Hand-over after visiting a motion-control brand that sells axis kits online to builders of small CNC routers. They want a closed-loop hybrid stepper motor, two-phase, 1.8° a step, for the driver they already sell. Volume is 20,000 a year.

**Performance**
- 12 N m holding torque with 6 A in both phases; up to 1,800 rpm for light rapid moves.
- The shaft takes 220 N across it, 20 mm from the mounting face, and 60 N pushing inward.

**Driver**
- 30 to 100 V DC, chopped to 6 A. It is set up for 0.7 ohm and 5.5 mH a phase, each within 20%.
- Feedback: 1,000 lines a turn, channels A and B, differential, 5 V. DE-9 plug, pins 1 to 6: 0 V, +5 V, A+, A−, B+, B−.

**Machine**
- 86 mm frame: four 6.5 mm holes on a 69.6 mm square for M6 cap screws, pilot 60 h8.
- Shaft 14 h6, 38 mm long, with a 5 × 5 × 25 key and an M5 thread in its end.
- At most 200 mm behind the mounting face, and 6.5 kg.
- Leads leave one side, toward the mounting face, because many routers have a plate close behind. They may take 15 mm beyond the frame there.

**Surroundings**
- Rooms from −20 to 50 °C, with wood dust but no water: IP40.
- New owners first run the motor loose on a bench at full current. It must survive that.

**Parcels and returns**
- Today's returns are knocked encoders, torn leads and lost keys. The motor must take knocks on its rear end and being lifted by either lead, and the key must arrive on the shaft.
- The returns desk wants to change the feedback parts without disturbing the rotor.

The maker builds small electric motors in volume. Its assembly line works with hand tools and gauges, and has no equipment for optical alignment.

---

**Twelve newton metres inside 86 mm**

The frame fixes the cross-section, so torque has to come from length, and length is capped at 200 mm. A 1.8° step with two phases needs 360 / (4 × 1.8) = 50 rotor teeth. I take a 50 mm rotor inside eight poles of six teeth, all on the rotor's own 7.2° pitch. Poles 45° apart stand 6.25 tooth pitches apart, so each is a quarter pitch off its neighbour and the poles alternate between the phases.

At 12 N m the rim carries 12,000 / 25 = 480 N. One long pair of cores with one magnet would starve. A 46 × 22.2 mm ring magnet has about 1,275 mm² of face, while a 50 mm core shows 50 × 1.14 × 50 = 2,850 mm² of tooth. A 12.5 mm core shows 713 mm², so I use four stacks, each with a 3 mm axial magnet between two such cores. I estimate 12.5 N m at the mean air gap. Three stacks would give about 9.4 N m. A fifth adds 29 mm and takes the motor to 205 mm, over the limit.

A sleeve round the stator would be tidy, but 2.5 mm a side would cut the yoke from 5.45 to 2.95 mm. Each side of the yoke carries half the flux of a 9 mm pole, so it wants 4.5 mm. The stack is therefore its own housing: 246 sheets of 0.5 mm M400-50A, 123 mm long, clamped between two bells. Its corners are recessed so that M6 cap heads fit behind the flange.

The turns are squeezed from both sides. With 21 turns of 0.9 mm wire a coil is 6.2 m long, and 0.0175 × 6.2 / 0.636 gives 0.17 ohm. Four in series with board and cable make 0.71 ohm. I estimate 6.4 mH against a ceiling of 6.6. Inductance goes with the square of the turns, so 22 turns would give 7.0 mH. Twenty would take a twentieth off a torque that I put at only 12.0 N m with the widest gap and hot magnets. It stays at 21.

**A tenth of a millimetre all round**

The air gap is 0.1 mm, so everything that centres the rotor matters. Locating the bells on the outside of a welded stack would not hold hundredths. Instead the stator bore is honed to 50.2 H6 after welding and varnishing, and each bell has a 2.5 mm spigot that enters it. Spigot, joint face and bearing seat are turned in one chucking. The rotor is ground to 50 h6 between the shaft's centres, after its cores are bonded on.

The shaft is 303 stainless, because a magnetic steel shaft would short-circuit the axial magnets. At the keyway I treat it as an 11 mm round: 16 × 12,000 / (π × 11³) = 46 MPa before notch effects, against about 140 at yield in shear. At the 14 mm shoulder the side load adds 32 × 220 × 20 / (π × 14³) = 16 MPa of bending to 22 of torsion; trebled for the notch, they combine to 126 MPa, against about 170 in fatigue. The cores are keyed by a tab and bonded on a 22 mm seat, where the epoxy sees 12,000 / 11 / (π × 22 × 100) = 0.16 MPa. It cures at room temperature: stainless shrinks more than the cores on cooling, and would tear open a bond that set hot.

Two 6203 bearings stand 137 mm apart. The 220 N acts 28 mm outside the front one, which carries 220 × 165 / 137 = 265 N. The magnets' pull on an off-centre rotor is larger, by my estimate up to 640 N a bearing. With a rating of about 9.5 kN, that gives roughly 10,000 h at a constant 1,800 rpm, far harder than a router axis runs.

A wave washer behind the rear bearing pushes the rotor forward with about 110 N, so the 60 N inward load does not move it. Stack and seat tolerances could open the washer's 1.0 mm room to 1.7 mm, leaving 85 × (2.3 − 1.7) = 51 N, which is too little. The room is therefore gauged and set with a DIN 988 shim. A harder push flattens the washer after 0.5 mm, while the shaft's end still has 2 mm to the cover.

**Feedback that comes off by itself**

Four M4 × 145 screws run from notches in the flange through the stack into the rear bell. To carry 12 N m by friction at 45 mm radius they need 12 / (0.15 × 0.045) = 1.8 kN between them, which M4 class 8.8 gives easily. They fill 8.5 mm of the bell's 16 mm threads. The cover screws enter the same holes from behind and fill 6 mm. So the cable box and cover come off, and the motor stays clamped.

A transmissive encoder has parts on both sides of its disc, so disc and head must go on together. I choose a reflective reader. Its board is screwed to a moulded bracket centred in the bell's 18 mm hole. Then the disc, on a small aluminium hub, slides onto the shaft from behind against a 0.75 mm feeler gauge and is fixed with a set screw. This needs no optical alignment, and the motor's length tolerance never reaches the gap. The track radius follows from the reader's 318 lines an inch: 1,000 / 318 × 25.4 / 2π = 12.71 mm. The price is eccentricity. Plays of 0.01 and 0.02 mm can add up to 0.03 / 12.71 rad, or 0.14°.

**Leads, knocks and heat**

A pressed or moulded cover would be lighter, but this end gets hit, so it is an A380 casting with a 2 mm floor and side walls at least 2.1 mm thick, or 1.7 mm beside the screw holes. The shaft ends 2.5 mm short of its floor. Both leads leave through a nylon side box. A rubber grommet that also held the cable would creep, so a brass ring is crimped on each jacket and sits between two ribs, and silicone grommets only seal. The key is tight in its P9 seat, and a cable tie holds it there in transit.

At 6 A, hot copper gives 2 × 36 × 1.0 = 72 W. Loose on a bench in a 50 °C room I expect 120 °C at the stack and 105 °C at the encoder. The reader is rated for 115 °C, and its line driver and socket for 125 °C. Polyester slot liners stand 2 mm out of the stack, and glass-filled nylon insulators carry the wire over the pole ends.

**Tooling and order of work**

At 20,000 a year the sheets come from progressive dies. The bells and cover are die-cast with 0.6 mm left on the joint faces, and the insulators, bracket and cable box are moulded. Rotor sheets lock together in the die. Their teeth sit a quarter pitch off the tab, so one core turned over gives the half-pitch offset without a second die.

The stator is stacked, welded, lined and needle-wound through the 2.8 mm slot mouths. A ring board joins the coils, and the bore is honed after varnishing. The rotor is bonded, ground, magnetised and fitted with its bearings. Shim, washer, stator, rotor and front bell go onto the rear bell in that order; then come the tie screws, earth tag, encoder, cover and cable box.

**Against the brief**

- Holding torque: to be tested. My estimate runs from 12.0 to 12.5 N m, with no margin at the low end. If it falls short, the rotor magnets must be thicker or of a stronger grade.
- 1,800 rpm: to be tested. At 1,500 Hz, 6.4 mH would need 362 V for 6 A, so I expect only about 1 N m there, and less on a 30 V supply. The buyer must say what torque the rapid moves need, and at what voltage.
- Shaft loads: met for shaft stress, as above, and for preload, at least 98 N against 60. The air gap is to be tested: with every tolerance to one side plus the side load, I estimate 0.085 mm of the 0.1 used up.
- Resistance: met, 0.71 ohm cold, between 0.56 and 0.84. Inductance: to be tested; my estimate spreads from 5.2 to 7.4 mH, which crosses the limit. Above 6.6 mH the coils need fewer turns, and the magnets more strength to make up for it, unless the buyer's driver can be set for more.
- Feedback: line count, plug and differential signals met; the signals need a line driver, which sits on the encoder board outside the disc. Signal quality is to be tested, and the reader's gap, pin order and allowed offset must be confirmed on its data sheet: bracket and board pins leave it 0.08 + 0.1 = 0.18 mm of play.
- Frame, pilot, shaft, end thread and key: met. The 17 mm journal ends level with the mounting face, because 3 mm more of it would leave a coupling 35 of the 38 mm. The price is a narrow dust gap only 0.9 mm long.
- Length: met, 176 mm of 200. Mass: met, 5.65 kg of 6.5. Side room: met, 11.75 mm of 15 at the cable box, if the leads are laid along the motor toward the mounting face.
- Bench running and the temperature range: to be tested. The copper runs hotter than the stack, and if it passes 130 °C the polyester liners must give way to a better film. The motor cable's cores end beside the 120 °C stack, where PVC rated for 105 °C would be 15 °C short. Both leads therefore have ETFE cores and jackets of cross-linked polyolefin, rated for 150 °C, and the crimp rings' grip on them must be tested. The stack will burn a hand, so the warning label carries the hot-surface sign, and the instructions, still to be written, must have the motor kept out of reach, on the bench and in the machine, until it has cooled.
- IP40: to be tested. The gap round the shaft is 0.5 mm, with a bearing shield behind it.
- Rear knocks, lifting by a lead (5.65 × 9.81 = 55 N) and the key's hold in transit: to be tested.
- Changing the feedback parts: met; the rotor stays in place.

One more trade-off: the bare mounting face earths the frame in a machine, but not on a bench, and the windings carry up to 100 V. The motor cable therefore has a fifth core, from a ring tag screwed to the rear bell to the earth of the driver's supply. It protects only if it is connected, so the instructions must have it connected first. It is green-yellow, and no other core of the motor cable is green. Five cores of 1.7 mm make a bundle of 2.7 × 1.7 = 4.6 mm, so the cable stays at 6 mm, but with only 0.7 mm of jacket for the crimp ring's 0.4 mm bite.

design.py (build123d, millimetres) builds the pieces and their assembly, and ends with product, the parts list, where each made piece names the folder of its shop programs. Its other words: bodies: what moves as one, the first standing still; joins: how the copies of a body hold; joints: a tree, each at 0 in the pose drawn; flexible: thin and springy; cables: drawn only; order: each copy with the way it comes from, and how far; show: about six seconds of the product at work; in_place: wound, tied or threaded where it sits; yearly: how many are made in a year; spec: the ratings, loads, sizes and flows of such a product; drives: what moves each axis; tolerances: datums, sizes and fits that matter, by piece. Part 1 of 2:

FILE: design.py
"""Closed-loop hybrid stepper motor: 86 mm frame, 12 N m, 1,000 line encoder."""

import functools
from math import cos, radians, sin, tan

from build123d import *


# ---------------------------------------------------------------- outside
FRAME, FLANGE_T, FLANGE_R, FLANGE_ROOT_R = 86, 10, 5, 0.5  # the flange's root radius clears an M6 cap head
BODY, FLAT, LOBE_R, RECESS_R = 85.5, 59, 3, 5  # the body's section, recessed behind the mounting holes
COVER_L, REAR_L, STACK_L, FRONT_L = 20, 16, 123, 17
MOUNT_PITCH, MOUNT_D = 69.6, 6.5  # bolt square of the 86 mm stepper frame
PILOT_D, PILOT_H = 60, 1.6  # the frame's metric pilot, 60 h8, for brackets bored 60 H7 (those bored 73 take its NEMA 34 variant)
TIE_X, TIE_Y, TIE_HOLE, TIE_L = 24.5, 38, 4.5, 145  # the first of four tie screws, in a pinwheel
TIE_NOTCH_W, TIE_NOTCH_DEPTH, COVER_NOTCH_DEPTH = 9.5, 3.5, 4
SEAM_X, SEAM_W, SEAM_V, SEAM_R = 16, 3.2, 0.7, 2.5  # weld grooves, two a face
RATING_LABEL, RATING_Z = (51, 31), 113
WARNING_LABEL, WARNING_Z = (25, 16), 151
LABEL_T, LABEL_R = 0.1, 1.5
REAR_EDGE_R = 1.5  # the rear bell's cast edge, which marks the seam to the cover

Z_REAR = COVER_L
Z_STACK = Z_REAR + REAR_L
Z_FRONT = Z_STACK + STACK_L
Z_FACE = Z_FRONT + FRONT_L

# ---------------------------------------------------------------- stator
SHEET = 0.5
STATOR_SHEETS = round(STACK_L / SHEET)  # stacked on a mandrel to its length within 0.25, with a sheet more or less, and welded under the press
POLES, POLE_TEETH, POLE_TOOTH_PITCH, POLE_W = 8, 6, 7.2, 9
HALF_POLE = 180 / POLES
ROTOR_D, AIR_GAP = 50, 0.1  # the rotor is ground between the shaft's centres, and the welded stator is honed
BORE_D = ROTOR_D + 2 * AIR_GAP
PUNCHED_D = ROTOR_D + AIR_GAP  # bore and rotor as stamped, each with half the gap as stock
YOKE = 37.3  # from the axis to the flat back of the slots
SHOE_BACK, SLOT_MOUTH = 27.8, 2.8
SLOT_R, SLOT_BACK_R, SHOE_R = 0.8, 2, 0.4
STATOR_GAP_W, ROTOR_GAP_W, FLANK, ROOT_R = 1.8, 2, 22, 0.65  # the gaps between teeth; the stator's wider teeth keep the detent torque low

# ---------------------------------------------------------------- winding
LINER_T, LINER_LEG, LINER_CUFF = 0.25, 4.9, 2  # the liner stands proud of both stack faces: over 1.5 of creepage from wire to iron
WIRE_D, WIRE_PITCH = 0.9, 1.32
COIL_ROWS, COIL_LAYERS = 5, 5  # 21 turns, 6.2 m, 0.17 ohm a coil: 0.71 ohm a phase with board and cable
COIL_FIRST, COIL_START = 28.8, 35.4  # from the axis to the innermost turn, and to the start lead
COIL_EASE = 0.1  # tangent length of the arcs that lead into a leaning bend
FOOT_H, FOOT_T, FOOT_PLAY = LINER_CUFF + 0.2, 1.2, 0.05  # the insulator stands on ribs between the liners' cuffs
ARM_W, ARM_H, ARM_R = POLE_W + 2 * LINER_T, FOOT_H + 1.6, 1.5
RIM_IN, RIM_OUT, RIM_R, RIM_H = 36.95, 38, 10, 10.2
HORN_IN, HORN_OUT, HORN_W = 26.8, 28.1, 14
LIP_T, LIP_W, LIP_L = 1.2, 7, 3
PEG_R, PEG_D, PEG_H, PEG_PLAY, PEG_POST_D = 38.6, 2, 3, 0.2, 3
PEG_ANGLES = [HALF_POLE * k for k in (3, 5, 11, 15)]  # unlike spacings: the winding board fits one way only
BOARD_T, RING_BOARD_BORE, LEAD_HOLE, CORE_HOLE, LEAD_TIP = 1.6, 54, 1.2, 1.6, 0.8
CORE_PAD_R = 36
CORE_PADS = {"B-": 166, "A-": 173.5, "A+": 181, "B+": 195}  # degrees round the winding board

# ---------------------------------------------------------------- rotor
ROTOR_TEETH, STACKS, CORE_SHEETS = 50, 4, 25
CORE_L = CORE_SHEETS * SHEET
CORE_SEAT_D, CORE_PLAY, COLLAR_D = 22, 0.04, 24  # the cores slide on a ground seat up to the collar, and are bonded there
CORE_BORE = CORE_SEAT_D + CORE_PLAY
TAB_W, TAB_TIP, TAB_R, TAB_WAY_DEPTH = 4, 9.7, 0.3, 1.6  # a tab in each sheet's bore keys it to the shaft
TOOTH_SHIFT = 90 / ROTOR_TEETH  # the teeth lie a quarter pitch off the tab, so a core that is turned over is offset by half a tooth
INTERLOCKS, INTERLOCK_R, INTERLOCK_D, INTERLOCK_H = 4, 17, 2, 0.25  # half-sheared pegs lock the sheets into a core
MAGNET_D, MAGNET_T, RING_BORE = 46, 3, CORE_SEAT_D + 0.2  # magnets and stack spacers have room for epoxy
STACK_SPACER_D, STACK_SPACER_T = 40, 1
ROTOR_STACK_L = 2 * CORE_L + MAGNET_T
ROTOR_L = STACKS * ROTOR_STACK_L + (STACKS - 1) * STACK_SPACER_T  # the cores are picked to hold it within 0.5; no bearing bears on them
SPIGOT_L, ROTOR_END_GAP = 2.5, 0.8  # each bell's spigot in the bore, and the room between the front one and the rotor
Z_COLLAR = Z_FRONT - SPIGOT_L - ROTOR_END_GAP
Z_ROTOR = Z_COLLAR - ROTOR_L
BEARING_BORE, BEARING_D, BEARING_W, INNER_RING_D, BALL_D = 17, 40, 12, 24.4, 6  # 6203, two shields
Z_REAR_BEARING, Z_FRONT_BEARING = 25, 162  # each against a shoulder of the shaft
# The washer gives 85 N a mm, and goes flat before the rotor or the disc hub touches anything. Free it stands 2.3 high; drawn 0.4 over its room
WAVE_OUT, WAVE_IN, WAVE_T, WAVE_ROOM, WAVE_PRELOAD, WAVES = 39.4, 30.5, 0.5, 1, 0.4, 3
# Stack, seats, shoulders and bearing widths move that room by -0.45 to +0.7. It is gauged, and 0.5 to 1.7 of shim sets it within 0.1: 98 to 116 N.
SHIM_OUT, SHIM_IN, SHIM_T = 39.85, 28, 1  # DIN 988

# ---------------------------------------------------------------- shaft
SHAFT_D, SHAFT_OUT = 14, 38
KEY_W, KEY_L, KEYWAY_DEPTH = 5, 25, 3  # DIN 6885
KEYWAY_W, TAB_WAY_W = KEY_W - 0.027, TAB_W + CORE_PLAY  # the middle of 5 P9 (-0.012 to -0.042), so the key sits tight
END_THREAD, END_THREAD_L, END_DRILL, END_DRILL_L, END_SINK = 5, 10, 4.2, 13, 6  # M5 in the shaft's end
JOURNAL_D, REAR_CENTRE_D = BEARING_BORE + 0.01, 3  # k6 journals, and the second centre for grinding
NECK_D, STUB_D, STUB_FLAT, STUB_FLAT_L, STUB_FLAT_R = 10, 7.98, 3.5, 5, 3
CHAMFER = 0.5
Z_STUB, Z_NECK, Z_JOURNAL, Z_TIP = 4.5, 13, Z_REAR_BEARING - 0.5, Z_FACE + SHAFT_OUT
TIE_BAND_W, TIE_BAND_T, TIE_HEAD, Z_CABLE_TIE = 2.5, 0.8, (3.5, 4.5, 3.5), 204.5

# ---------------------------------------------------------------- die castings
STOCK, DRAFT_OUT, DRAFT_IN, DRAFT_SHUT, CAST_R = 0.6, 1.2, 2.3, 3, 1.5
ROOM, ROOM_R = 38.8, 8  # the eight-sided room for the coil ends
FRONT_ROOM_L, REAR_ROOM_L = 14, 14
POCKET_X, POCKET_Y, POCKET_D, POCKET_L = 24.5, 37.5, 5, 13
SPIGOT_D, LEAD_IN = BORE_D + 0.01, 0.4
SEAT_D, SHAFT_HOLE, RELIEF_D, RELIEF_L = BEARING_D + 0.01, 18, 33, 0.8
SEAT_H6, JOURNAL_K6 = [-0.01, 0.006], [-0.009, 0.002]  # 40 H6 and 17 k6, from the sizes as drawn
SPIGOT_K6 = [-0.008, 0.011]  # 50.2 k6, tapped into the honed H6 bore
REAR_SEAT_L = Z_STACK - Z_REAR_BEARING + WAVE_ROOM + SHIM_T
FRONT_SEAT_L = Z_FRONT_BEARING + BEARING_W - Z_FRONT
REGISTER_D, REGISTER_H, REGISTER_PLAY = 77.5, 1, 0.15
REAR_INSET, PAD_STOCK = 0.1, 1.3
LEAD_NOTCH_W, ENCODER_NOTCH_W, Z_ENCODER_NOTCH = 21, 14, 9
COVER_WALL, COVER_FLOOR, COVER_EDGE_R, COVER_BOSS_R, SIDE_BOSS_W, SIDE_BOSS_IN = 2.2, 2, 1.5, 6.5, 7, 36.5
M3, M4, M3_DRILL, M4_DRILL, M3_CLEAR = 3, 4, 2.5, 3.3, 3.4
BRACKET_SCREW_Y, BRACKET_THREAD_L, BRACKET_DRILL_L = 23, 9, 11

# ---------------------------------------------------------------- cable box
BOX_L, BOX_W, BOX_H, BOX_WALL, BOX_CHAMFER, Z_BOX = 37, 40, 12, 2, 2, 25.5
BOX_SCREW_Y, BOX_SCREW_Z, BOX_NOTCH_W, BOX_SEAT_H, BOX_RIB_T = 17, (33, 16), 6.4, 5, 1.5
CABLE_D, CABLE_Y, GROMMET_WALL, GROMMET_RIM = 6, 5.5, 1.2, 1
GROMMET_NECK_L, GROMMET_FLANGE_L, GROMMET_SQUEEZE, Z_GROMMET = 2, 2.8, 0.3, 40.3
CABLE_LIFT = CABLE_D / 2 + GROMMET_WALL
CRIMP_D, CRIMP_L, CRIMP_BITE, RIB_PLAY = 7.6, 4, 0.4, 0.2  # a ring crimped on each jacket lies between two ribs, and takes pull and push
Z_FRONT_RIB = Z_GROMMET - GROMMET_FLANGE_L / 2 - RIB_PLAY - BOX_RIB_T
Z_CRIMP = Z_FRONT_RIB - RIB_PLAY - CRIMP_L
Z_REAR_RIB = Z_CRIMP - RIB_PLAY - BOX_RIB_T
BOX_DRAFT, PLASTIC_DRAFT = 2, 1
EARTH_Y, Z_EARTH = 14.5, 24.5  # the earth screw in the rear bell, between two screws of the cable box
TAG_D, TAG_T, TAG_L, TAG_BARREL_D, TAG_LIFT, TAG_TURN = 6, 0.8, 8.5, 3, 1.8, -120  # the barrel stands 0.3 off the pad, so the cover slides out under it

# ---------------------------------------------------------------- encoder
Z_BRACKET = Z_REAR - REGISTER_H
BRACKET_T, POST_H, POST_D, POST_HOLE, PIN_D, BRACKET_BORE, BRACKET_PLAY = 2, 5.5, 5.5, 1.8, 2, 14, 0.16
ENCODER_BOARD, ENCODER_BOARD_R, BOARD_SHAFT_HOLE = (60, 36), 3, 12
BOARD_SCREWS, BOARD_SCREW_HOLE = ((24, 13), (-24, -13)), 2.6
BOARD_PINS, BOARD_PIN_HOLE = ((24, -13), (-20, 13)), 2.2  # unlike places: the board fits one way only
Z_ENCODER_BOARD = Z_BRACKET - POST_H
READER, OPTICAL_R, OPTICAL_GAP = (4, 4, 1.05), 12.71, 0.75  # 1,000 lines at 318 lines an inch, emitter inward
DISC_D, DISC_T, HUB_PILOT_D, HUB_PILOT_L, HUB_D, HUB_BORE, HUB_L = 30, 0.5, 12, 1, 16, 8, 6
SET_SCREW_Z, DISC_PLAY = (HUB_L - HUB_PILOT_L) / 2, 0.04
Z_DISC = Z_ENCODER_BOARD - BOARD_T - READER[2] - OPTICAL_GAP - DISC_T
Z_HUB = Z_DISC + HUB_PILOT_L - HUB_L  # the hub slides on the stub and is set to a feeler gauge, so the motor's length doesn't reach the optical gap
SOCKET, SOCKET_MOUTH, SOCKET_PITCH, SOCKET_WAYS = (9.4, 16, 6.4), -29.5, 2, 6  # Molex DuraClik
SOCKET_POCKET, PLUG_OUT = (6.5, 13.2, 4.4), 5
LINE_DRIVER, LINE_DRIVER_X = (3.9, 9.9, 1.75), 23  # SOIC-16, outside the disc and clear of the feeler gauge
SOCKET_WAYS_Y = [(k - (SOCKET_WAYS - 1) / 2) * SOCKET_PITCH for k in range(SOCKET_WAYS)]
DSUB_TAIL, DSUB_TURN = (-192, 262, 9.6), (8, 27, 25)

BASE = (Align.CENTER, Align.CENTER, Align.MIN)
TOP = (Align.CENTER, Align.CENTER, Align.MAX)


# ================================================================ shared geometry
def turned(point, angle):
    """A point of the plane, turned about the axis."""
    c, s = cos(radians(angle)), sin(radians(angle))
    return (point[0] * c - point[1] * s, point[0] * s + point[1] * c, *point[2:])


TIES = [turned((TIE_X, TIE_Y), 90 * k) for k in range(4)]
STATOR_HOLES = TIES + [(-x, y) for x, y in TIES]
STATOR_GAPS = [360 / POLES * p + (k - (POLE_TEETH - 2) / 2) * POLE_TOOTH_PITCH for p in range(POLES) for k in range(POLE_TEETH - 1)]
ROTOR_GAPS = [TOOTH_SHIFT + 360 / ROTOR_TEETH * k for k in range(ROTOR_TEETH)]
INTERLOCK_PLACES = [turned((INTERLOCK_R, 0), 360 / INTERLOCKS * (k + 0.5)) for k in range(INTERLOCKS)]


def corner_polygon(corners):
    """A sketch through corners (x, y, radius)."""
    with BuildSketch() as sketch:
        Polygon(*[c[:2] for c in corners], align=None)
        for radius in {c[2] for c in corners} - {0}:
            fillet([sketch.vertices().sort_by_distance(c[:2])[0] for c in corners if c[2] == radius], radius)
    return sketch.sketch


def body_corners(inset=0.0, seams=False):
    """The body's outline: four flats with a round recess at each corner."""
    far, near, lobe = BODY / 2 - inset, FLAT / 2 - inset, max(LOBE_R - inset, CAST_R)
    grooves = [c for y in (-SEAM_X, SEAM_X) for c in ((far, y - SEAM_W / 2, 0), (far - SEAM_V, y, SEAM_R), (far, y + SEAM_W / 2, 0))]
    quarter = (grooves if seams else []) + [(far, near, lobe), (near, near, RECESS_R + inset), (near, far, lobe)]
    return [turned(c, 90 * k) for k in range(4) for c in quarter]


def octagon_corners(flat, radius):
    return [turned((flat / cos(radians(HALF_POLE)), 0, radius), HALF_POLE * (2 * k + 1)) for k in range(POLES)]


def slot_corners():
    """One winding slot, along +x, with its mouth opening into the bore."""
    foot = (SHOE_BACK - POLE_W / 2 * sin(radians(HALF_POLE))) / cos(radians(HALF_POLE))
    side = [(BORE_D / 2 - 1, -SLOT_MOUTH / 2, SHOE_R), (SHOE_BACK, -SLOT_MOUTH / 2, SHOE_R),
            turned((foot, POLE_W / 2, SLOT_R), -HALF_POLE), turned((YOKE, POLE_W / 2, SLOT_R), -HALF_POLE)]
    return side + [(YOKE / cos(radians(HALF_POLE)), 0, SLOT_BACK_R)] + [(x, -y, r) for x, y, r in reversed(side)]


def gap_corners(radius, width, way, over=0.8):
    """The round-rooted vee between two teeth; way is +1 in a bore, -1 on a rim."""
    half = width / 2 + over * tan(radians(FLANK))
    return [(radius - way * over, -way * half, 0), (radius + way * width / 2 / tan(radians(FLANK)), 0, ROOT_R), (radius - way * over, way * half, 0)]


def tapered(sketch, z0, z1, angle):
    """The sketch at z0, drawn along z to z1 and narrowing by the draft angle."""
    way = 1 if z1 > z0 else -1
    with BuildPart() as prism:
        with BuildSketch(Plane.XY.offset(z0)):
            add(sketch)
        extrude(amount=abs(z1 - z0), dir=(0, 0, way))
        ends = prism.faces().filter_by(Plane.XY)
        draft([f for f in prism.faces() if f not in ends], Plane((0, 0, z0), z_dir=(0, 0, way)), angle)
    return prism.part


def revolved(profile):
    """A solid of revolution about z through points (r, z)."""
    with BuildPart() as solid:
        with BuildSketch(Plane.XZ):
            Polygon(*profile, align=None)
        revolve(axis=Axis.Z)
    return solid.part


def ring_profile(bore, outside, length, edge):
    a, b = bore / 2, outside / 2
    return [(a + edge, 0), (b - edge, 0), (b, edge), (b, length - edge), (b - edge, length), (a + edge, length), (a, length - edge), (a, edge)]


def blind_thread(d, length, drill, depth):
    """The room of a blind tapped hole, from z = 0 down."""
    return revolved([(0, 0), (d / 2, 0), (d / 2, -length), (drill / 2, -length), (drill / 2, -depth), (0, -depth - drill / 2 / tan(radians(70)))])


def rectangle(x0, x1, y0, y1, radius):
    return corner_polygon([(x0, y0, radius), (x1, y0, radius), (x1, y1, radius), (x0, y1, radius)])


def edges_at(builder, z):
    return [e for e in builder.edges() if abs(e.bounding_box().min.Z - z) < 1e-4 and abs(e.bounding_box().max.Z - z) < 1e-4]


def slope(length, angle):
    return length * tan(radians(angle))


# ================================================================ stator
def make_stator_lamination():
    with BuildPart() as sheet:
        with BuildSketch():
            add(corner_polygon(body_corners(seams=True)))
            Circle(BORE_D / 2, mode=Mode.SUBTRACT)
            slot, gap = corner_polygon(slot_corners()), corner_polygon(gap_corners(BORE_D / 2, STATOR_GAP_W, 1))
            with PolarLocations(0, POLES, HALF_POLE):
                add(slot, mode=Mode.SUBTRACT)
            with Locations(*[Rot(Z=a) for a in STATOR_GAPS]):
                add(gap, mode=Mode.SUBTRACT)
            with Locations(*STATOR_HOLES):
                Circle(TIE_HOLE / 2, mode=Mode.SUBTRACT)
        extrude(amount=SHEET)
    return sheet.part


def liner_corners():
    """The liner's outer face, which lies on the slot's walls."""
    walls = slot_corners()[2:-2]
    tip = walls[0][1] + LINER_LEG
    return [(SHOE_BACK, tip, 0), *walls, (SHOE_BACK, -tip, 0)]


def make_slot_liner():
    corners = liner_corners()
    with BuildPart() as liner:
        with BuildSketch():
            add(corner_polygon(corners))
            offset(amount=-LINER_T, mode=Mode.SUBTRACT)
            with Locations((SHOE_BACK, 0)):
                Rectangle(1, -2 * corners[0][1], mode=Mode.SUBTRACT)
        extrude(amount=STACK_L + 2 * LINER_CUFF)
    return liner.part


def make_end_insulator():
    """Stands on the stack's face at z = 0 and covers the liners' cuffs: a rim, an arm and a horn over each pole, a lip in each slot, and pegs for the winding board."""
    back = (YOKE - LINER_T) / cos(radians(HALF_POLE))
    wing = back - slope(LIP_W / 2, HALF_POLE)
    lip = corner_polygon([(back, 0, SLOT_BACK_R), (wing, LIP_W / 2, 0), (wing - LIP_T, LIP_W / 2, 0), (back - LIP_T, 0, SLOT_BACK_R), (wing - LIP_T, -LIP_W / 2, 0), (wing, -LIP_W / 2, 0)])
    start, length, foot = HORN_IN + 0.2, YOKE - HORN_IN, (POLE_W - FOOT_T) / 2 - FOOT_PLAY
    with BuildSketch() as horn:
        Circle(HORN_OUT)
        Circle(HORN_IN, mode=Mode.SUBTRACT)
        Rectangle(2 * HORN_OUT, HORN_W, align=(Align.MIN, Align.CENTER), mode=Mode.INTERSECT)
    with BuildPart() as arm:
        with BuildSketch(Plane.YZ.offset(start)) as section:
            with Locations((0, FOOT_H)):
                Rectangle(ARM_W, ARM_H - FOOT_H, align=(Align.CENTER, Align.MIN))
            fillet(section.vertices().group_by(Axis.Y)[-1], ARM_R)
            with Locations((-foot, 0), (foot, 0)):
                Rectangle(FOOT_T, FOOT_H, align=(Align.CENTER, Align.MIN))
        extrude(amount=length)
        add(tapered(horn.sketch, FOOT_H, RIM_H, 0.5))
    with BuildPart() as corner:
        add(tapered(lip, FOOT_H, -LIP_L, 0.5))
        with BuildSketch(Plane.XY.offset(FOOT_H)):
            add(lip)
        extrude(amount=ARM_H - FOOT_H)
        with Locations((PEG_R, 0, FOOT_H)):
            Cone(PEG_POST_D / 2, PEG_POST_D / 2 - slope(RIM_H - FOOT_H, 1), RIM_H - FOOT_H, align=BASE)
    peg = revolved([(0, 0), (PEG_D / 2, 0), (PEG_D / 2, PEG_H - 1), (PEG_D / 2 - LEAD_IN, PEG_H), (0, PEG_H)])
    with BuildPart() as insulator:
        add(tapered(corner_polygon(octagon_corners(RIM_OUT, RIM_R)), FOOT_H, RIM_H, 0.5))
        add(tapered(corner_polygon(octagon_corners(RIM_IN + slope(RIM_H - FOOT_H, 0.5), RIM_R - 1.5)), RIM_H, FOOT_H, 0.5), mode=Mode.SUBTRACT)
        with PolarLocations(0, POLES):
            add(arm.part)
        with PolarLocations(0, POLES, HALF_POLE):
            add(corner.part)
        with Locations(*[turned((PEG_R, 0, RIM_H), a) for a in PEG_ANGLES]):
            add(peg)
    return insulator.part


def coil_corners():
    """The wire's way round a pole that lies along +x: corners (x, y, z, bend radius) from the start lead to the finish lead.
    It moves on to the next row across the front end, and up to the next layer across the rear end."""
    side = lambda layer: ARM_W / 2 + WIRE_D / 2 + layer * WIRE_PITCH
    at, lead = COIL_START, -(STACK_L / 2 + RIM_H + BOARD_T + LEAD_TIP)
    corners = [(at, side(0), lead, 0)]
    for layer in range(COIL_LAYERS):
        rows = [COIL_FIRST + k * WIRE_PITCH for k in range(COIL_ROWS)][::1 if layer % 2 else -1]
        y, z, r = side(layer), STACK_L / 2 + ARM_H + WIRE_D / 2 + layer * WIRE_PITCH, ARM_R + WIRE_D / 2 + layer * WIRE_PITCH
        for x in rows[1:] if layer else rows:
            corners += [(at, y, z, r), (x, -y, z, r), (x, -y, -z, r), (x, side(layer + (x == rows[-1])), -z, r)]
            at = x
    return corners[:-2] + [(*corners[-2][:2], lead, 0)]


COIL_LEADS = [c[:2] for c in (coil_corners()[0], coil_corners()[-1])]


def coil_bends():
    """Apex and tangent length of each arc of the wire. The two front bends of a turn lean over, and share the step to the next row."""
    corners = coil_corners()
    bends, x = [], corners[0][0]
    for before, (_, y, z, r), after in zip(corners, corners[1:], corners[2:]):
        lean = Vector((after[0] - before[0]) / 4, 0, 0)
        into, out = (Vector(0, *way).normalized() * (r + COIL_EASE) + lean for way in ((y - before[1], z - before[2]), (after[1] - y, after[2] - z)))
        apex = Vector(x, y, z) + lean
        bends += [(apex - into, COIL_EASE), (apex, into.length - COIL_EASE), (apex + out, COIL_EASE)] if z > 0 else [(apex, r)]
        x += 2 * lean.X
    return [(Vector(corners[0][:3]), 0), *bends, (Vector(corners[-1][:3]), 0)]


def make_coil():
    bends = coil_bends()
    with BuildPart() as coil:
        with BuildLine() as way:
            runs, at = [], bends[0][0]
            for (before, _), (apex, tangent), (after, _) in zip(bends, bends[1:], bends[2:]):
                into, out = (apex - before).normalized(), (after - apex).normalized()
                if at != apex - into * tangent:
                    runs.append(Edge.make_line(at, apex - into * tangent))
                at = apex + out * tangent
                runs.append(Edge.make_tangent_arc(apex - into * tangent, into, at))
            add(runs + [Edge.make_line(at, bends[-1][0])])
        with BuildSketch(Plane(bends[0][0])):
            Circle(WIRE_D / 2)
        sweep(path=way.line)
    return coil.part


def winding_board_outline():
    """Eight-sided, with a notch for each peg of the rear insulator, which lies face down."""
    with BuildSketch() as outline:
        add(corner_polygon(octagon_corners(RIM_OUT, RIM_R)))
        with Locations(*[Rot(Z=-a) for a in PEG_ANGLES]), Locations((PEG_R + PEG_D, 0)):
            SlotCenterToCenter(2 * PEG_D, PEG_D + PEG_PLAY, mode=Mode.SUBTRACT)
    return outline.sketch


def make_winding_board():
    with BuildPart() as board:
        with BuildSketch():
            add(winding_board_outline())
            Circle(RING_BOARD_BORE / 2, mode=Mode.SUBTRACT)
            with PolarLocations(0, POLES), Locations(*COIL_LEADS):
                Circle(LEAD_HOLE / 2, mode=Mode.SUBTRACT)
            with Locations(*[turned((CORE_PAD_R, 0), a) for a in CORE_PADS.values()]):
                Circle(CORE_HOLE / 2, mode=Mode.SUBTRACT)
        extrude(amount=BOARD_T)
    return board.part


# ================================================================ rotor
def rotor_sheet():
    """The toothed disc, with its tab toward -x."""
    gap = corner_polygon(gap_corners(ROTOR_D / 2, ROTOR_GAP_W, -1))
    tab = rectangle(-CORE_BORE, -TAB_TIP, -TAB_W / 2, TAB_W / 2, TAB_R)
    with BuildPart() as sheet:
        with BuildSketch():
            Circle(ROTOR_D / 2)
            Circle(CORE_BORE / 2, mode=Mode.SUBTRACT)
            add(tab)
            with Locations(*[Rot(Z=a) for a in ROTOR_GAPS]):
                add(gap, mode=Mode.SUBTRACT)
        extrude(amount=SHEET)
    return sheet.part


def make_rotor_lamination():
    """Each peg is pressed into the pit of the next sheet."""
    with BuildPart() as sheet:
        add(rotor_sheet())
        with Locations(*INTERLOCK_PLACES):
            Cylinder(INTERLOCK_D / 2, SHEET + INTERLOCK_H, align=BASE)
            Cylinder(INTERLOCK_D / 2, INTERLOCK_H, align=BASE, mode=Mode.SUBTRACT)
    return sheet.part


def make_rotor_end_lamination():
    """The last sheet of a core is pierced for the pegs, so that the core ends flat."""
    with BuildPart() as sheet:
        add(rotor_sheet())
        with Locations(*INTERLOCK_PLACES):
            Cylinder(INTERLOCK_D / 2, SHEET, align=BASE, mode=Mode.SUBTRACT)
    return sheet.part


def plain_ring(bore, outside, length):
    with BuildPart() as ring:
        with BuildSketch():
            Circle(outside / 2)
            Circle(bore / 2, mode=Mode.SUBTRACT)
        extrude(amount=length)
    return ring.part


def make_ring_magnet():
    return revolved(ring_profile(RING_BORE, MAGNET_D, MAGNET_T, 0.3))


def make_stack_spacer():
    return plain_ring(RING_BORE, STACK_SPACER_D, STACK_SPACER_T)


# Diameter and far end of each length of the shaft, measured from its rear end
SHAFT_STEPS = [(d, z - Z_STUB) for d, z in ((STUB_D, Z_NECK), (NECK_D, Z_JOURNAL), (JOURNAL_D, Z_REAR_BEARING + BEARING_W), (CORE_SEAT_D, Z_COLLAR),
                                            (COLLAR_D, Z_FRONT_BEARING), (JOURNAL_D, Z_FACE), (SHAFT_D, Z_TIP))]
TAB_WAY_END = Z_COLLAR - Z_STUB + 0.5  # the centre of its round end, inside the collar
SHAFT_L = SHAFT_STEPS[-1][1]
SHOULDER_CHAMFER = 0.3


def shaft_profile():
    """Points (r, z) along the shaft; each shoulder has a lead-in on its outer edge."""
    points = [(STUB_D / 2 - CHAMFER, 0), (STUB_D / 2, CHAMFER)]
    for (d, z), (following, _) in zip(SHAFT_STEPS, SHAFT_STEPS[1:]):
        a, b, c = d / 2, following / 2, SHOULDER_CHAMFER
        points += [(a, z), (b - c, z), (b, z + c)] if b > a else [(a, z - c), (a - c, z), (b, z)]
    return points + [(SHAFT_D / 2, SHAFT_L - CHAMFER), (SHAFT_D / 2 - CHAMFER, SHAFT_L)]


def make_shaft():
    with BuildPart() as shaft:
        add(revolved([(0, 0), *shaft_profile(), (0, SHAFT_L)]))
        with BuildSketch(Plane.YZ.offset(KEYWAY_DEPTH - SHAFT_D / 2)):  # keyway, open to the end
            with Locations((0, SHAFT_L)):
                SlotOverall(2 * KEY_L, KEYWAY_W, rotation=90)
        extrude(amount=-KEY_W, mode=Mode.SUBTRACT)
        with BuildSketch(Plane.YZ.offset(TAB_WAY_DEPTH - CORE_SEAT_D / 2)):  # keyway for the cores' tabs
            SlotCenterToCenter(2 * TAB_WAY_END, TAB_WAY_W, rotation=90)
        extrude(amount=-COLLAR_D, mode=Mode.SUBTRACT)
        with BuildSketch(Plane.YZ):  # flat for the hub's set screw
            with Locations((-STUB_FLAT - STUB_FLAT_R, 0)):
                SlotCenterToCenter(2 * STUB_FLAT_L, 2 * STUB_FLAT_R, rotation=90)
        extrude(amount=STUB_D, both=True, mode=Mode.SUBTRACT)
        Cone(REAR_CENTRE_D / 2, 0, REAR_CENTRE_D / 2 / tan(radians(30)), align=BASE, mode=Mode.SUBTRACT)
        tapped = blind_thread(END_THREAD, END_THREAD_L, END_DRILL, END_DRILL_L)
        with Locations((0, 0, SHAFT_L)):
            add(tapped, mode=Mode.SUBTRACT)
            Cone(0, END_SINK / 2, END_SINK / 2 / tan(radians(30)), align=TOP, mode=Mode.SUBTRACT)
    return shaft.part


# ================================================================ bells and cover
def coil_room(depth, way):
    """A bell's cored room round its bearing hub, from the stator face at z = 0."""
    hub = SPIGOT_D / 2 + STOCK + slope(SPIGOT_L, DRAFT_IN)
    with BuildPart() as room:
        add(tapered(corner_polygon(octagon_corners(ROOM, ROOM_R)), -way * STOCK, way * depth, DRAFT_IN))
        add(revolved([(0, -way * STOCK), (hub, -way * STOCK), (hub + slope(depth + STOCK, DRAFT_IN), way * depth), (0, way * depth)]), mode=Mode.SUBTRACT)
        fillet(edges_at(room, way * depth), CAST_R)
    return room.part


def cast_spigot(way):
    tip = SPIGOT_D / 2 + STOCK
    return revolved([(0, -way * (SPIGOT_L + STOCK)), (tip, -way * (SPIGOT_L + STOCK)), (tip + slope(SPIGOT_L, DRAFT_IN), -way * STOCK), (0, -way * STOCK)])


def seat_core(depth, through, way):
    """The cored bearing seat and shaft hole, with stock to bore."""
    mouth, floor, hole, start = SEAT_D / 2 - 0.35, depth - STOCK, SHAFT_HOLE / 2 - STOCK, -SPIGOT_L - STOCK
    wall = mouth - slope(floor - start, 2)
    return revolved([(r, way * z) for r, z in [(0, start), (mouth, start), (wall, floor - 0.8), (wall - 0.8, floor), (hole, floor), (hole - slope(through - floor, 5), through), (0, through)]])


def lobe_cores(lead, way):
    """Cored from the stator face: a lead for the drill at each tie screw, and a pocket in each of the other lobes."""
    pin = lambda d, depth: revolved([(0, -way * STOCK), (d / 2, -way * STOCK), (d / 2 - slope(depth, DRAFT_IN), way * depth), (0, way * depth)])
    leads, pockets = pin(lead, 2.6 * lead), pin(POCKET_D, POCKET_L)
    with BuildPart() as cores:
        with Locations(*TIES):
            add(leads)
        with Locations(*[turned((-POCKET_X, POCKET_Y), 90 * k) for k in range(4)]):
            add(pockets)
    return cores.part


def stator_side_cut(way, seat):
    """What the lathe takes off a bell in one chucking: stator face, spigot and bearing seat."""
    r, s, c = SPIGOT_D / 2, SEAT_D / 2, LEAD_IN
    return revolved([(a, way * z) for a, z in [(0, -5), (FRAME, -5), (FRAME, 0), (r, 0), (r, c - SPIGOT_L), (r - c, -SPIGOT_L), (s + c, -SPIGOT_L), (s, c - SPIGOT_L), *seat, (SHAFT_HOLE / 2, 25), (0, 25)]])


def cast_pilot():
    face, r = FRONT_L + STOCK, PILOT_D / 2 + STOCK
    return revolved([(0, face), (r + 0.2, face), (r, face + PILOT_H), (0, face + PILOT_H)])


@functools.cache
def front_bell_casting():
    top = FRONT_L + PILOT_H + STOCK
    with BuildPart() as casting:
        with Locations((0, 0, FRONT_L - FLANGE_T)):
            Box(FRAME + 10, FRAME + 10, FLANGE_T + STOCK, align=BASE)
        add(tapered(corner_polygon(body_corners((BODY - FRAME) / 2)), FRONT_L + STOCK, -STOCK, DRAFT_OUT))
        fillet([e for e in edges_at(casting, FRONT_L - FLANGE_T) if e.length < FRAME], FLANGE_ROOT_R)
        add(tapered(rectangle(-FRAME / 2, FRAME / 2, -FRAME / 2, FRAME / 2, FLANGE_R), FRONT_L + STOCK, -STOCK, DRAFT_OUT), mode=Mode.INTERSECT)
        add(cast_pilot())
        add(cast_spigot(1))
        add(coil_room(FRONT_ROOM_L, 1), mode=Mode.SUBTRACT)
        add(seat_core(FRONT_SEAT_L, top, 1), mode=Mode.SUBTRACT)
        with Locations((0, 0, FRONT_L + STOCK)), GridLocations(MOUNT_PITCH, MOUNT_PITCH, 2, 2):
            Cone(MOUNT_D / 2 - 0.25, MOUNT_D / 2 - 0.25 - slope(FLANGE_T + STOCK, DRAFT_IN), FLANGE_T + STOCK, align=TOP, mode=Mode.SUBTRACT)
        add(lobe_cores(TIE_HOLE - 0.4, 1), mode=Mode.SUBTRACT)
    return casting.part


def make_front_bell():
    """Origin on the stator face."""
    top, pilot = FRONT_L + PILOT_H, PILOT_D / 2
    seat = [(SEAT_D / 2, FRONT_SEAT_L), (RELIEF_D / 2, FRONT_SEAT_L), (RELIEF_D / 2, FRONT_SEAT_L + RELIEF_L), (SHAFT_HOLE / 2, FRONT_SEAT_L + RELIEF_L)]
    with BuildPart() as bell:
        add(front_bell_casting())
        add(stator_side_cut(1, seat), mode=Mode.SUBTRACT)
        add(revolved([(0, top), (pilot - LEAD_IN, top), (pilot, top - LEAD_IN), (pilot, FRONT_L), (FRAME, FRONT_L), (FRAME, top + 2), (0, top + 2)]), mode=Mode.SUBTRACT)
        with BuildSketch(Plane.XY.offset(FRONT_L)):
            with GridLocations(MOUNT_PITCH, MOUNT_PITCH, 2, 2):
                Circle(MOUNT_D / 2)
            with Locations(*TIES):
                Circle(TIE_HOLE / 2)
        extrude(amount=-FRONT_L, mode=Mode.SUBTRACT)
        with BuildSketch(Plane.XY.offset(FRONT_L)):  # notches for the tie screws' heads
            with PolarLocations(0, 4), Locations((TIE_X, FRAME / 2)):
                SlotCenterToCenter(FRAME - 2 * TIE_Y, TIE_NOTCH_W, rotation=90)
        extrude(amount=-TIE_NOTCH_DEPTH, mode=Mode.SUBTRACT)
    return bell.part


def box_pad(z0, z1):
    """The cast pad that is milled flat for the cable box."""
    return tapered(rectangle(-BODY / 2 - PAD_STOCK, 2 - BODY / 2, -BOX_W / 2, BOX_W / 2, 0), z0, z1, DRAFT_SHUT)


def box_side_cut(z):
    """The milled face and the two tapped holes for the cable box."""
    with BuildPart() as cut:
        with Locations((-BODY / 2, 0, 0)):
            Box(2, BODY, BODY, align=(Align.MAX, Align.CENTER, Align.CENTER))
        with BuildSketch(Plane.YZ.offset(-BODY / 2)):
            with Locations((BOX_SCREW_Y, z), (-BOX_SCREW_Y, z)):
                Circle(M3 / 2)
        extrude(amount=BODY / 2 - SIDE_BOSS_IN + 2)
    return cut.part


def wall_notch(width, z0, z1):
    return tapered(rectangle(-BODY / 2 - 4, 2 - SIDE_BOSS_IN, -width / 2, width / 2, 0), z0, z1, DRAFT_SHUT)


@functools.cache
def rear_bell_envelope():
    with BuildPart() as envelope:
        add(tapered(corner_polygon(body_corners(REAR_INSET)), STOCK, -REAR_L - STOCK, DRAFT_OUT))
        fillet(edges_at(envelope, -REAR_L - STOCK), REAR_EDGE_R)
        add(box_pad(STOCK, -REAR_L - STOCK))
        add(cast_spigot(-1))
        r, z = REGISTER_D / 2 + STOCK, -REAR_L - STOCK
        add(revolved([(0, z), (r + 0.15, z), (r, z - REGISTER_H), (0, z - REGISTER_H)]))
    return envelope.part


@functools.cache
def rear_bell_casting():
    with BuildPart() as casting:
        add(rear_bell_envelope())
        add(coil_room(REAR_ROOM_L, -1), mode=Mode.SUBTRACT)
        add(wall_notch(LEAD_NOTCH_W, STOCK, -REAR_ROOM_L), mode=Mode.SUBTRACT)
        add(seat_core(REAR_SEAT_L, REAR_L + REGISTER_H + STOCK, -1), mode=Mode.SUBTRACT)
        add(lobe_cores(M4_DRILL - 0.1, -1), mode=Mode.SUBTRACT)
    return casting.part


def make_rear_bell():
    """Origin on the stator face."""
    back, r = -REAR_L - REGISTER_H, REGISTER_D / 2
    tapped = blind_thread(M3, BRACKET_THREAD_L, M3_DRILL, BRACKET_DRILL_L)
    with BuildPart() as bell:
        add(rear_bell_casting())
        add(stator_side_cut(-1, [(SEAT_D / 2, REAR_SEAT_L), (SHAFT_HOLE / 2, REAR_SEAT_L)]), mode=Mode.SUBTRACT)
        add(revolved([(0, back), (r - LEAD_IN, back), (r, back + LEAD_IN), (r, -REAR_L), (FRAME, -REAR_L), (FRAME, back - 2), (0, back - 2)]), mode=Mode.SUBTRACT)
        add(box_side_cut(BOX_SCREW_Z[0] - Z_STACK), mode=Mode.SUBTRACT)
        with Locations(Location((-BODY / 2, EARTH_Y, Z_EARTH - Z_STACK), (0, 90, 0))):  # M3 for the earth screw, through the wall
            Cylinder(M3 / 2, 12, mode=Mode.SUBTRACT)
        with Locations(*TIES):  # M4, for the tie screws from the front and the cover screws from the rear
            Cylinder(M4 / 2, REAR_L, align=TOP, mode=Mode.SUBTRACT)
        with Locations(*[Location((0, y, back), (180, 0, 0)) for y in (-BRACKET_SCREW_Y, BRACKET_SCREW_Y)]):
            add(tapped, mode=Mode.SUBTRACT)
    return bell.part


@functools.cache
def cover_envelope():
    half = TIE_NOTCH_W / 2
    notch = tapered(corner_polygon([(TIE_X - half, TIE_Y - half, half), (FRAME / 2, TIE_Y - half, 0), (FRAME / 2, BODY / 2 + 4, 0), (TIE_X - half, BODY / 2 + 4, 0)]), COVER_NOTCH_DEPTH, -1, -DRAFT_SHUT)
    with BuildPart() as envelope:
        add(tapered(corner_polygon(body_corners(REAR_INSET)), COVER_L + STOCK, 0, DRAFT_OUT))
        fillet(edges_at(envelope, 0), COVER_EDGE_R)
        add(box_pad(COVER_L + STOCK, Z_BOX - BOX_L / 2))
        with PolarLocations(0, 4):
            add(notch, mode=Mode.SUBTRACT)
    return envelope.part


def cover_room_corners():
    """The cover's inside at its rim: it follows the wall, and goes round the bosses of the screws."""
    far, near = BODY / 2 - COVER_WALL, FLAT / 2 - COVER_WALL
    boss_x, boss_y = TIE_X - COVER_BOSS_R, TIE_Y - COVER_BOSS_R + 2
    plain = [(far, near, CAST_R + 1), (FLAT / 2, near, 2 * RECESS_R), (boss_x, boss_y, RECESS_R), (boss_x, far, CAST_R + 1)]
    return [turned(c, 90 * k) for k in range(4) for c in plain]


@functools.cache
def cover_casting():
    rim = COVER_L + STOCK
    with BuildPart() as room:
        add(tapered(corner_polygon(cover_room_corners()), rim, COVER_FLOOR, DRAFT_IN))
        for y in (-BOX_SCREW_Y, BOX_SCREW_Y):
            add(tapered(rectangle(-FRAME, -SIDE_BOSS_IN, y - SIDE_BOSS_W / 2, y + SIDE_BOSS_W / 2, CAST_R), rim, 0, -DRAFT_IN), mode=Mode.SUBTRACT)
        fillet(edges_at(room, COVER_FLOOR), 0.6)
    with BuildPart() as casting:
        add(cover_envelope())
        add(room.part, mode=Mode.SUBTRACT)
        add(wall_notch(ENCODER_NOTCH_W, rim, Z_ENCODER_NOTCH), mode=Mode.SUBTRACT)
        with Locations((0, 0, COVER_NOTCH_DEPTH)), Locations(*TIES):  # cored clearance holes
            Cone(TIE_HOLE / 2, TIE_HOLE / 2 + slope(rim - COVER_NOTCH_DEPTH, DRAFT_IN), rim - COVER_NOTCH_DEPTH, align=BASE, mode=Mode.SUBTRACT)
    return casting.part


def make_encoder_cover():
    r, floor = (REGISTER_D + REGISTER_PLAY) / 2, COVER_L - REGISTER_H - CHAMFER
    with BuildPart() as cover:
        add(cover_casting())
        add(revolved([(0, floor), (r, floor), (r, COVER_L), (FRAME, COVER_L), (FRAME, COVER_L + 2), (0, COVER_L + 2)]), mode=Mode.SUBTRACT)
        add(box_side_cut(BOX_SCREW_Z[1]), mode=Mode.SUBTRACT)
    return cover.part


# ================================================================ cable box
BOX_SCREWS = [(z - Z_BOX, y) for z in BOX_SCREW_Z for y in (-BOX_SCREW_Y, BOX_SCREW_Y)]


def cable_arch(half, foot, lean=0.0):
    """An arch over the cable, which passes through the origin, down to a flat foot."""
    with BuildSketch() as arch:
        Circle(half)
        Polygon((-half, 0), (-half - slope(foot, lean), -foot), (half + slope(foot, lean), -foot), (half, 0), align=None)
        with Locations((0, -foot)):
            Rectangle(4 * half, half, align=(Align.CENTER, Align.MAX), mode=Mode.SUBTRACT)
    return arch.sketch


def screw_bay(x, y, width):
    """A round-ended bay about a screw, open to the box's side."""
    with BuildSketch() as bay:
        with Locations((x, y + BOX_NOTCH_W * (1 if y > 0 else -1))):
            SlotCenterToCenter(2 * BOX_NOTCH_W, width, rotation=90)
    return bay.sketch


@functools.cache
def cable_box_envelope():
    with BuildPart() as envelope:
        add(tapered(rectangle(-BOX_L / 2, BOX_L / 2, -BOX_W / 2, BOX_W / 2, 0), 0, BOX_H, BOX_DRAFT))
        chamfer(edges_at(envelope, BOX_H), BOX_CHAMFER)
        for x, y in BOX_SCREWS:
            add(tapered(screw_bay(x, y, BOX_NOTCH_W), BOX_SEAT_H, BOX_H + 1, -PLASTIC_DRAFT), mode=Mode.SUBTRACT)
    return envelope.part


def make_cable_box():
    """Open side at z = 0; the cables leave toward +x."""
    ceiling, ribs = BOX_H - BOX_WALL, (Z_REAR_RIB - Z_BOX, Z_FRONT_RIB - Z_BOX)
    with BuildPart() as room:
        add(tapered(rectangle(BOX_WALL - BOX_L / 2, BOX_L / 2 - BOX_WALL, BOX_WALL - BOX_W / 2, BOX_W / 2 - BOX_WALL, 1), 0, ceiling, BOX_DRAFT))
        fillet(edges_at(room, ceiling), 0.6)
        for x, y in BOX_SCREWS:
            add(tapered(screw_bay(x, y, BOX_NOTCH_W + 2 * BOX_RIB_T), 0, BOX_H, -PLASTIC_DRAFT), mode=Mode.SUBTRACT)
        for x in ribs:
            add(tapered(rectangle(x, x + BOX_RIB_T, -BOX_W, BOX_W, 0), 0, BOX_H, -0.5), mode=Mode.SUBTRACT)
    with BuildPart() as box:
        add(cable_box_envelope())
        add(room.part, mode=Mode.SUBTRACT)
        for start, half in ((ribs[0] - 1, (CABLE_D + RIB_PLAY) / 2), (Z_GROMMET - Z_BOX, CABLE_LIFT)):  # the jackets pass the ribs, the grommets the wall
            arch = cable_arch(half, CABLE_LIFT, DRAFT_SHUT)
            with BuildSketch(Plane.YZ.offset(start)):
                with Locations((-CABLE_Y, CABLE_LIFT), (CABLE_Y, CABLE_LIFT)):
                    add(arch)
            extrude(amount=BOX_L / 2, mode=Mode.SUBTRACT)
        with Locations(*BOX_SCREWS):
            Cone(M3_CLEAR / 2 + 0.1, M3_CLEAR / 2, BOX_SEAT_H, align=BASE, mode=Mode.SUBTRACT)
    return box.part


def make_grommet():
    """About the cable, along z. Its flat foot is squeezed against the stator, and its bore seals on the jacket."""
    foot = CABLE_LIFT + GROMMET_SQUEEZE
    with BuildPart() as grommet:
        extrude(cable_arch(CABLE_LIFT, foot), amount=GROMMET_FLANGE_L / 2 + GROMMET_NECK_L)
        extrude(cable_arch(CABLE_LIFT + GROMMET_RIM, foot), amount=GROMMET_FLANGE_L / 2, both=True)
        Hole((CABLE_D - GROMMET_SQUEEZE) / 2)
    return grommet.part


# ================================================================ encoder
def make_encoder_bracket():
    """Its seat on the bell is z = 0, and the board lies on the posts."""
    with BuildPart() as bracket:
        with BuildSketch() as plate:
            RectangleRounded(2 * BOARD_SCREWS[0][0] + POST_D + 2, 2 * BOARD_SCREWS[0][1] + POST_D + 2, POST_D / 2 + 1)
            SlotCenterToCenter(2 * BRACKET_SCREW_Y, 9, rotation=90)
            fillet([v for v in plate.vertices() if abs(v.X) < 5 and abs(v.Y) < BRACKET_SCREW_Y - 1], 2)
            with Locations((0, -BRACKET_SCREW_Y), (0, BRACKET_SCREW_Y)):
                Circle(M3_CLEAR / 2, mode=Mode.SUBTRACT)
        extrude(amount=BRACKET_T)
        pilot = (SHAFT_HOLE - BRACKET_PLAY) / 2
        add(revolved([(0, 0), (pilot, 0), (pilot, LEAD_IN - BRACKET_T), (pilot - LEAD_IN, -BRACKET_T), (0, -BRACKET_T)]))
        with Locations((0, 0, -BRACKET_T)):
            Cone(BRACKET_BORE / 2 + 0.1, BRACKET_BORE / 2, 2 * BRACKET_T, align=BASE, mode=Mode.SUBTRACT)
        with Locations((0, 0, BRACKET_T)):
            with Locations(*BOARD_SCREWS):
                Cone(POST_D / 2 + 0.1, POST_D / 2, POST_H - BRACKET_T, align=BASE)
            with Locations(*BOARD_PINS):
                Cone(PIN_D / 2 + 0.7, PIN_D / 2 + 0.6, POST_H - BRACKET_T, align=BASE)
        pin = revolved([(0, 0), (PIN_D / 2, 0), (PIN_D / 2, BOARD_T - 0.3), (PIN_D / 2 - 0.3, BOARD_T), (0, BOARD_T)])
        with Locations((0, 0, POST_H)), Locations(*BOARD_PINS):
            add(pin)
        with Locations(*BOARD_SCREWS):
            Cylinder(POST_HOLE / 2, POST_H, align=BASE, mode=Mode.SUBTRACT)
    return bracket.part


def make_encoder_board():
    with BuildPart() as board:
        with BuildSketch():
            RectangleRounded(*ENCODER_BOARD, ENCODER_BOARD_R)
            for places, d in (([(0, 0)], BOARD_SHAFT_HOLE), (BOARD_SCREWS, BOARD_SCREW_HOLE), (BOARD_PINS, BOARD_PIN_HOLE)):
                with Locations(*places):
                    Circle(d / 2, mode=Mode.SUBTRACT)
        extrude(amount=BOARD_T)
    return board.part


def make_disc_hub():
    body, bore, pilot, c = HUB_L - HUB_PILOT_L, HUB_BORE / 2, (HUB_PILOT_D - DISC_PLAY) / 2, SHOULDER_CHAMFER
    with BuildPart() as hub:
        add(revolved([(bore, 0), (HUB_D / 2 - c, 0), (HUB_D / 2, c), (HUB_D / 2, body), (pilot, body), (pilot, HUB_L - c), (pilot - c, HUB_L), (bore + c, HUB_L), (bore, HUB_L - c)]))
        with BuildSketch(Plane.YZ):
            with Locations((0, SET_SCREW_Z)):
                Circle(M3 / 2)
        extrude(amount=-HUB_D, mode=Mode.SUBTRACT)
    return hub.part


def label(size):
    with BuildPart() as film:
        with BuildSketch():
            RectangleRounded(*size, LABEL_R)
        extrude(amount=LABEL_T)
    return film.part


def make_rating_label():
    return label(RATING_LABEL)


def make_warning_label():
    return label(WARNING_LABEL)


# ================================================================ bought parts
def make_code_disc():
    return plain_ring(HUB_PILOT_D, DISC_D, DISC_T)


def make_shim():
    return plain_ring(SHIM_IN, SHIM_OUT, SHIM_T)


def make_crimp_ring():
    """As crimped: a bead is rolled in all round, and bites into the jacket."""
    wall = lambda r: [(r, 0), (r, 1), (r - CRIMP_BITE, 1.5), (r - CRIMP_BITE, CRIMP_L - 1.5), (r, CRIMP_L - 1), (r, CRIMP_L)]
    return revolved(wall(CRIMP_D / 2) + wall(CABLE_D / 2)[::-1])


def make_earth_tag():
    """Ring terminal, as crimped. Its ring lies on z = 0, and its barrel points along +x."""
    with BuildPart() as tag:
        with BuildSketch():
            Circle(TAG_D / 2)
            Rectangle(5, 2.6, align=(Align.MIN, Align.CENTER))
            Circle(M3_CLEAR / 2, mode=Mode.SUBTRACT)
        extrude(amount=TAG_T)
        with Locations(Location((TAG_L, 0, TAG_LIFT), (0, -90, 0))):
            Cylinder(TAG_BARREL_D / 2, TAG_L - 4, align=BASE)
    return tag.part


def make_line_driver():
    with BuildPart() as driver:
        Box(*LINE_DRIVER, align=BASE)
        with GridLocations(1, 1.27, 1, 8):  # legs
            Box(6, 0.4, 0.2, align=BASE)
    return driver.part


def make_encoder_reader():
    with BuildPart() as reader:
        Box(*READER, align=BASE)
        with Locations((-0.9, 0, READER[2]), (0.9, 0, READER[2])):  # windows of emitter and receiver
            Box(1.4, 3, 0.1, align=TOP, mode=Mode.SUBTRACT)
    return reader.part


def make_encoder_socket():
    """Its mouth is at x = 0 and faces -x."""
    with BuildPart() as socket:
        Box(*SOCKET, align=(Align.MIN, Align.CENTER, Align.MIN))
        with Locations((0, 0, SOCKET[2] / 2)):
            Box(*SOCKET_POCKET, align=(Align.MIN, Align.CENTER, Align.CENTER), mode=Mode.SUBTRACT)
        with Locations((0, 0, SOCKET[2])):  # key slot
            Box(SOCKET_POCKET[0] - 2, 6, 1.2, align=(Align.MIN, Align.CENTER, Align.MAX), mode=Mode.SUBTRACT)
    return socket.part


def make_lead_plug():
    with BuildPart() as plug:
        Box(*SOCKET_POCKET, align=(Align.MIN, Align.CENTER, Align.CENTER))
        Box(PLUG_OUT, SOCKET_POCKET[1] + 1, SOCKET_POCKET[2] + 1, align=(Align.MAX, Align.CENTER, Align.CENTER))
        with Locations((1 - PLUG_OUT, 0, SOCKET_POCKET[2] / 2)):  # latch, which is also its key
            Box(PLUG_OUT + SOCKET_POCKET[0] - 3.2, 5.6, 1, align=(Align.MIN, Align.CENTER, Align.MIN))
    return plug.part


def ball_track(play=0.0):
    with BuildPart() as track:
        with Locations((0, 0, BEARING_W / 2)):
            Torus((BEARING_BORE + BEARING_D) / 4 + 0.25, BALL_D / 2 + play)
    return track.part

def make_inner_ring():
    with BuildPart() as ring:
        add(revolved(ring_profile(BEARING_BORE, INNER_RING_D, BEARING_W, 0.5)))
        add(ball_track(0.01), mode=Mode.SUBTRACT)
    return ring.part


def make_outer_ring():
    """Ring, shields and balls as one solid"""
    shield, land, r, w = INNER_RING_D / 2 + 0.25, 16.5, BEARING_D / 2, BEARING_W
    with BuildPart() as ring:
        add(revolved([(shield, 0.4), (land, 0.4), (land, 0), (r - 0.5, 0), (r, 0.5), (r, w - 0.5), (r - 0.5, w), (land, w), (land, w - 0.4), (shield, w - 0.4)]))
        add(ball_track())
    return ring.part


def make_wave_washer():
    rise = (WAVE_ROOM + WAVE_PRELOAD - WAVE_T) / 2
    rims = [Edge.make_spline([(*turned((d / 2, 0), a), rise * cos(radians(WAVES * a)) - WAVE_T / 2) for a in range(0, 360, 10)], periodic=True) for d in (WAVE_IN, WAVE_OUT)]
    with BuildPart() as washer:
        add(Solid.extrude(Face.make_surface_from_curves(*rims), (0, 0, WAVE_T)))
    return washer.part


def make_key():
    """Form C, one end round; its square end is at the origin, and it runs down z."""
    with BuildPart() as key:
        with BuildSketch(Plane.YZ):
            SlotOverall(2 * KEY_L, KEY_W, rotation=90)
            split(bisect_by=Plane.XZ)
        extrude(amount=-KEY_W)
        chamfer(key.faces().sort_by(Axis.X)[0].edges(), 0.25)
    return key.part


def make_cable_tie():
    crest = KEYWAY_DEPTH - SHAFT_D / 2 - KEY_W
    with BuildSketch() as inside:
        Circle(SHAFT_D / 2)
        with Locations((crest, 0)):
            Rectangle(KEY_W, KEY_W, align=(Align.MIN, Align.CENTER))
        make_hull()
    with BuildPart() as tie:
        with BuildSketch():
            add(inside.sketch)
            offset(amount=TIE_BAND_T)
        extrude(amount=TIE_BAND_W / 2, both=True)
        with Locations((crest, 0, 0)):
            Box(*TIE_HEAD, align=(Align.MAX, Align.CENTER, Align.CENTER))
        extrude(inside.sketch, amount=TIE_BAND_W, both=True, mode=Mode.SUBTRACT)
    return tie.part


def pan_screw(d, length, head_d, head_h):
    """Pan head with a cross recess; the head bears on z = 0."""
    tip = 0.12 * d
    with BuildPart() as screw:
        add(revolved([(0, -length), (d / 2 - tip, -length), (d / 2, tip - length), (d / 2, 0), (head_d / 2, 0), (head_d / 2, head_h), (0, head_h)]))
        fillet(edges_at(screw, head_h), 0.55 * head_h)
        with BuildSketch(Plane.XZ):
            Polygon((-0.55 * d, head_h), (-0.15 * d, 0.3 * head_h), (0.15 * d, 0.3 * head_h), (0.55 * d, head_h), align=None)
        wing = extrude(amount=0.12 * d, both=True, mode=Mode.PRIVATE)
        with PolarLocations(0, 2, angular_range=180):
            add(wing, mode=Mode.SUBTRACT)
    return screw.part


def make_set_screw():
    with BuildPart() as screw:
        Cylinder(M3 / 2, 4, align=TOP)
        chamfer(edges_at(screw, -4), 0.35)
        with BuildSketch():
            RegularPolygon(0.75, 6, major_radius=False)
        extrude(amount=-1.5, mode=Mode.SUBTRACT)
    return screw.part


def make_dsub_plug():
    """DE-9 with a moulded hood and two jack screws 25 apart; the cable enters at the origin, and the plug points along +y."""
    with BuildPart() as plug:
        with BuildSketch() as hood:
            Polygon((-6, 10), (6, 10), (9, 16), (9, 30), (16.5, 33), (16.5, 42), (-16.5, 42), (-16.5, 33), (-9, 30), (-9, 16), align=None)
            fillet(hood.vertices(), 2)
        extrude(amount=7.5, both=True)
        fillet(edges_at(plug, 7.5) + edges_at(plug, -7.5), 1.5)
        ahead = Plane((0, 0, 0), x_dir=(1, 0, 0), z_dir=(0, 1, 0))
        with Locations(ahead):
            Cone(4, 5, 10, align=BASE)
            with Locations((0, 0, 2), (0, 0, 5), (0, 0, 8)):  # ribs of the strain relief
                Cylinder(5.4, 1.4)
            with Locations((-12.5, 0, 14), (12.5, 0, 14)):
                Cylinder(3, 14, align=BASE)
                Cylinder(1.4, 33, align=BASE)
        with BuildSketch(ahead.offset(42)) as shell:
            Trapezoid(18.5, 9, 80)
            fillet(shell.vertices(), 2.5)
            offset(amount=-0.5, mode=Mode.SUBTRACT)
            with Locations(*[(2.77 * k, -1.42) for k in range(-2, 3)], *[(2.77 * (k + 0.5), 1.42) for k in range(-2, 2)]):
                Circle(0.5)
        extrude(amount=6)
    return plug.part


# ================================================================ places
STACK_FEET = [Z_ROTOR + k * (ROTOR_STACK_L + STACK_SPACER_T) for k in range(STACKS)]
FACE_DOWN = Rot(180, 0, 0)
# One core of each stack is turned over; neighbouring stacks face each other with like poles, teeth in line.
CORES = [Pos(0, 0, z + side * (CORE_L + MAGNET_T)) * (Pos(0, 0, CORE_L) * FACE_DOWN if (k + side) % 2 else Pos()) for k, z in enumerate(STACK_FEET) for side in (0, 1)]
Z_WINDING_BOARD = Z_STACK - RIM_H - BOARD_T
ON_BOARD = Pos(0, 0, Z_ENCODER_BOARD) * FACE_DOWN * Pos(0, 0, BOARD_T)
ON_BOX = Pos(-BODY / 2, 0, Z_BOX) * Rot(0, -90, 0)
ON_EARTH = ON_BOX * Pos(Z_EARTH - Z_BOX, EARTH_Y, 0) * Rot(Z=TAG_TURN)
X_CABLE = -BODY / 2 - CABLE_LIFT
ON_DSUB = Pos(*DSUB_TAIL) * Rot(Z=DSUB_TURN[2]) * Rot(*DSUB_TURN[:2], 0)

if __name__ == "__main__":
    stator_sheet, liner, insulator, coil = make_stator_lamination(), make_slot_liner(), make_end_insulator(), make_coil()
    core_sheet, end_sheet, crimp_ring = make_rotor_lamination(), make_rotor_end_lamination(), make_crimp_ring()
    magnet, stack_spacer, inner_ring, outer_ring, grommet = make_ring_magnet(), make_stack_spacer(), make_inner_ring(), make_outer_ring(), make_grommet()
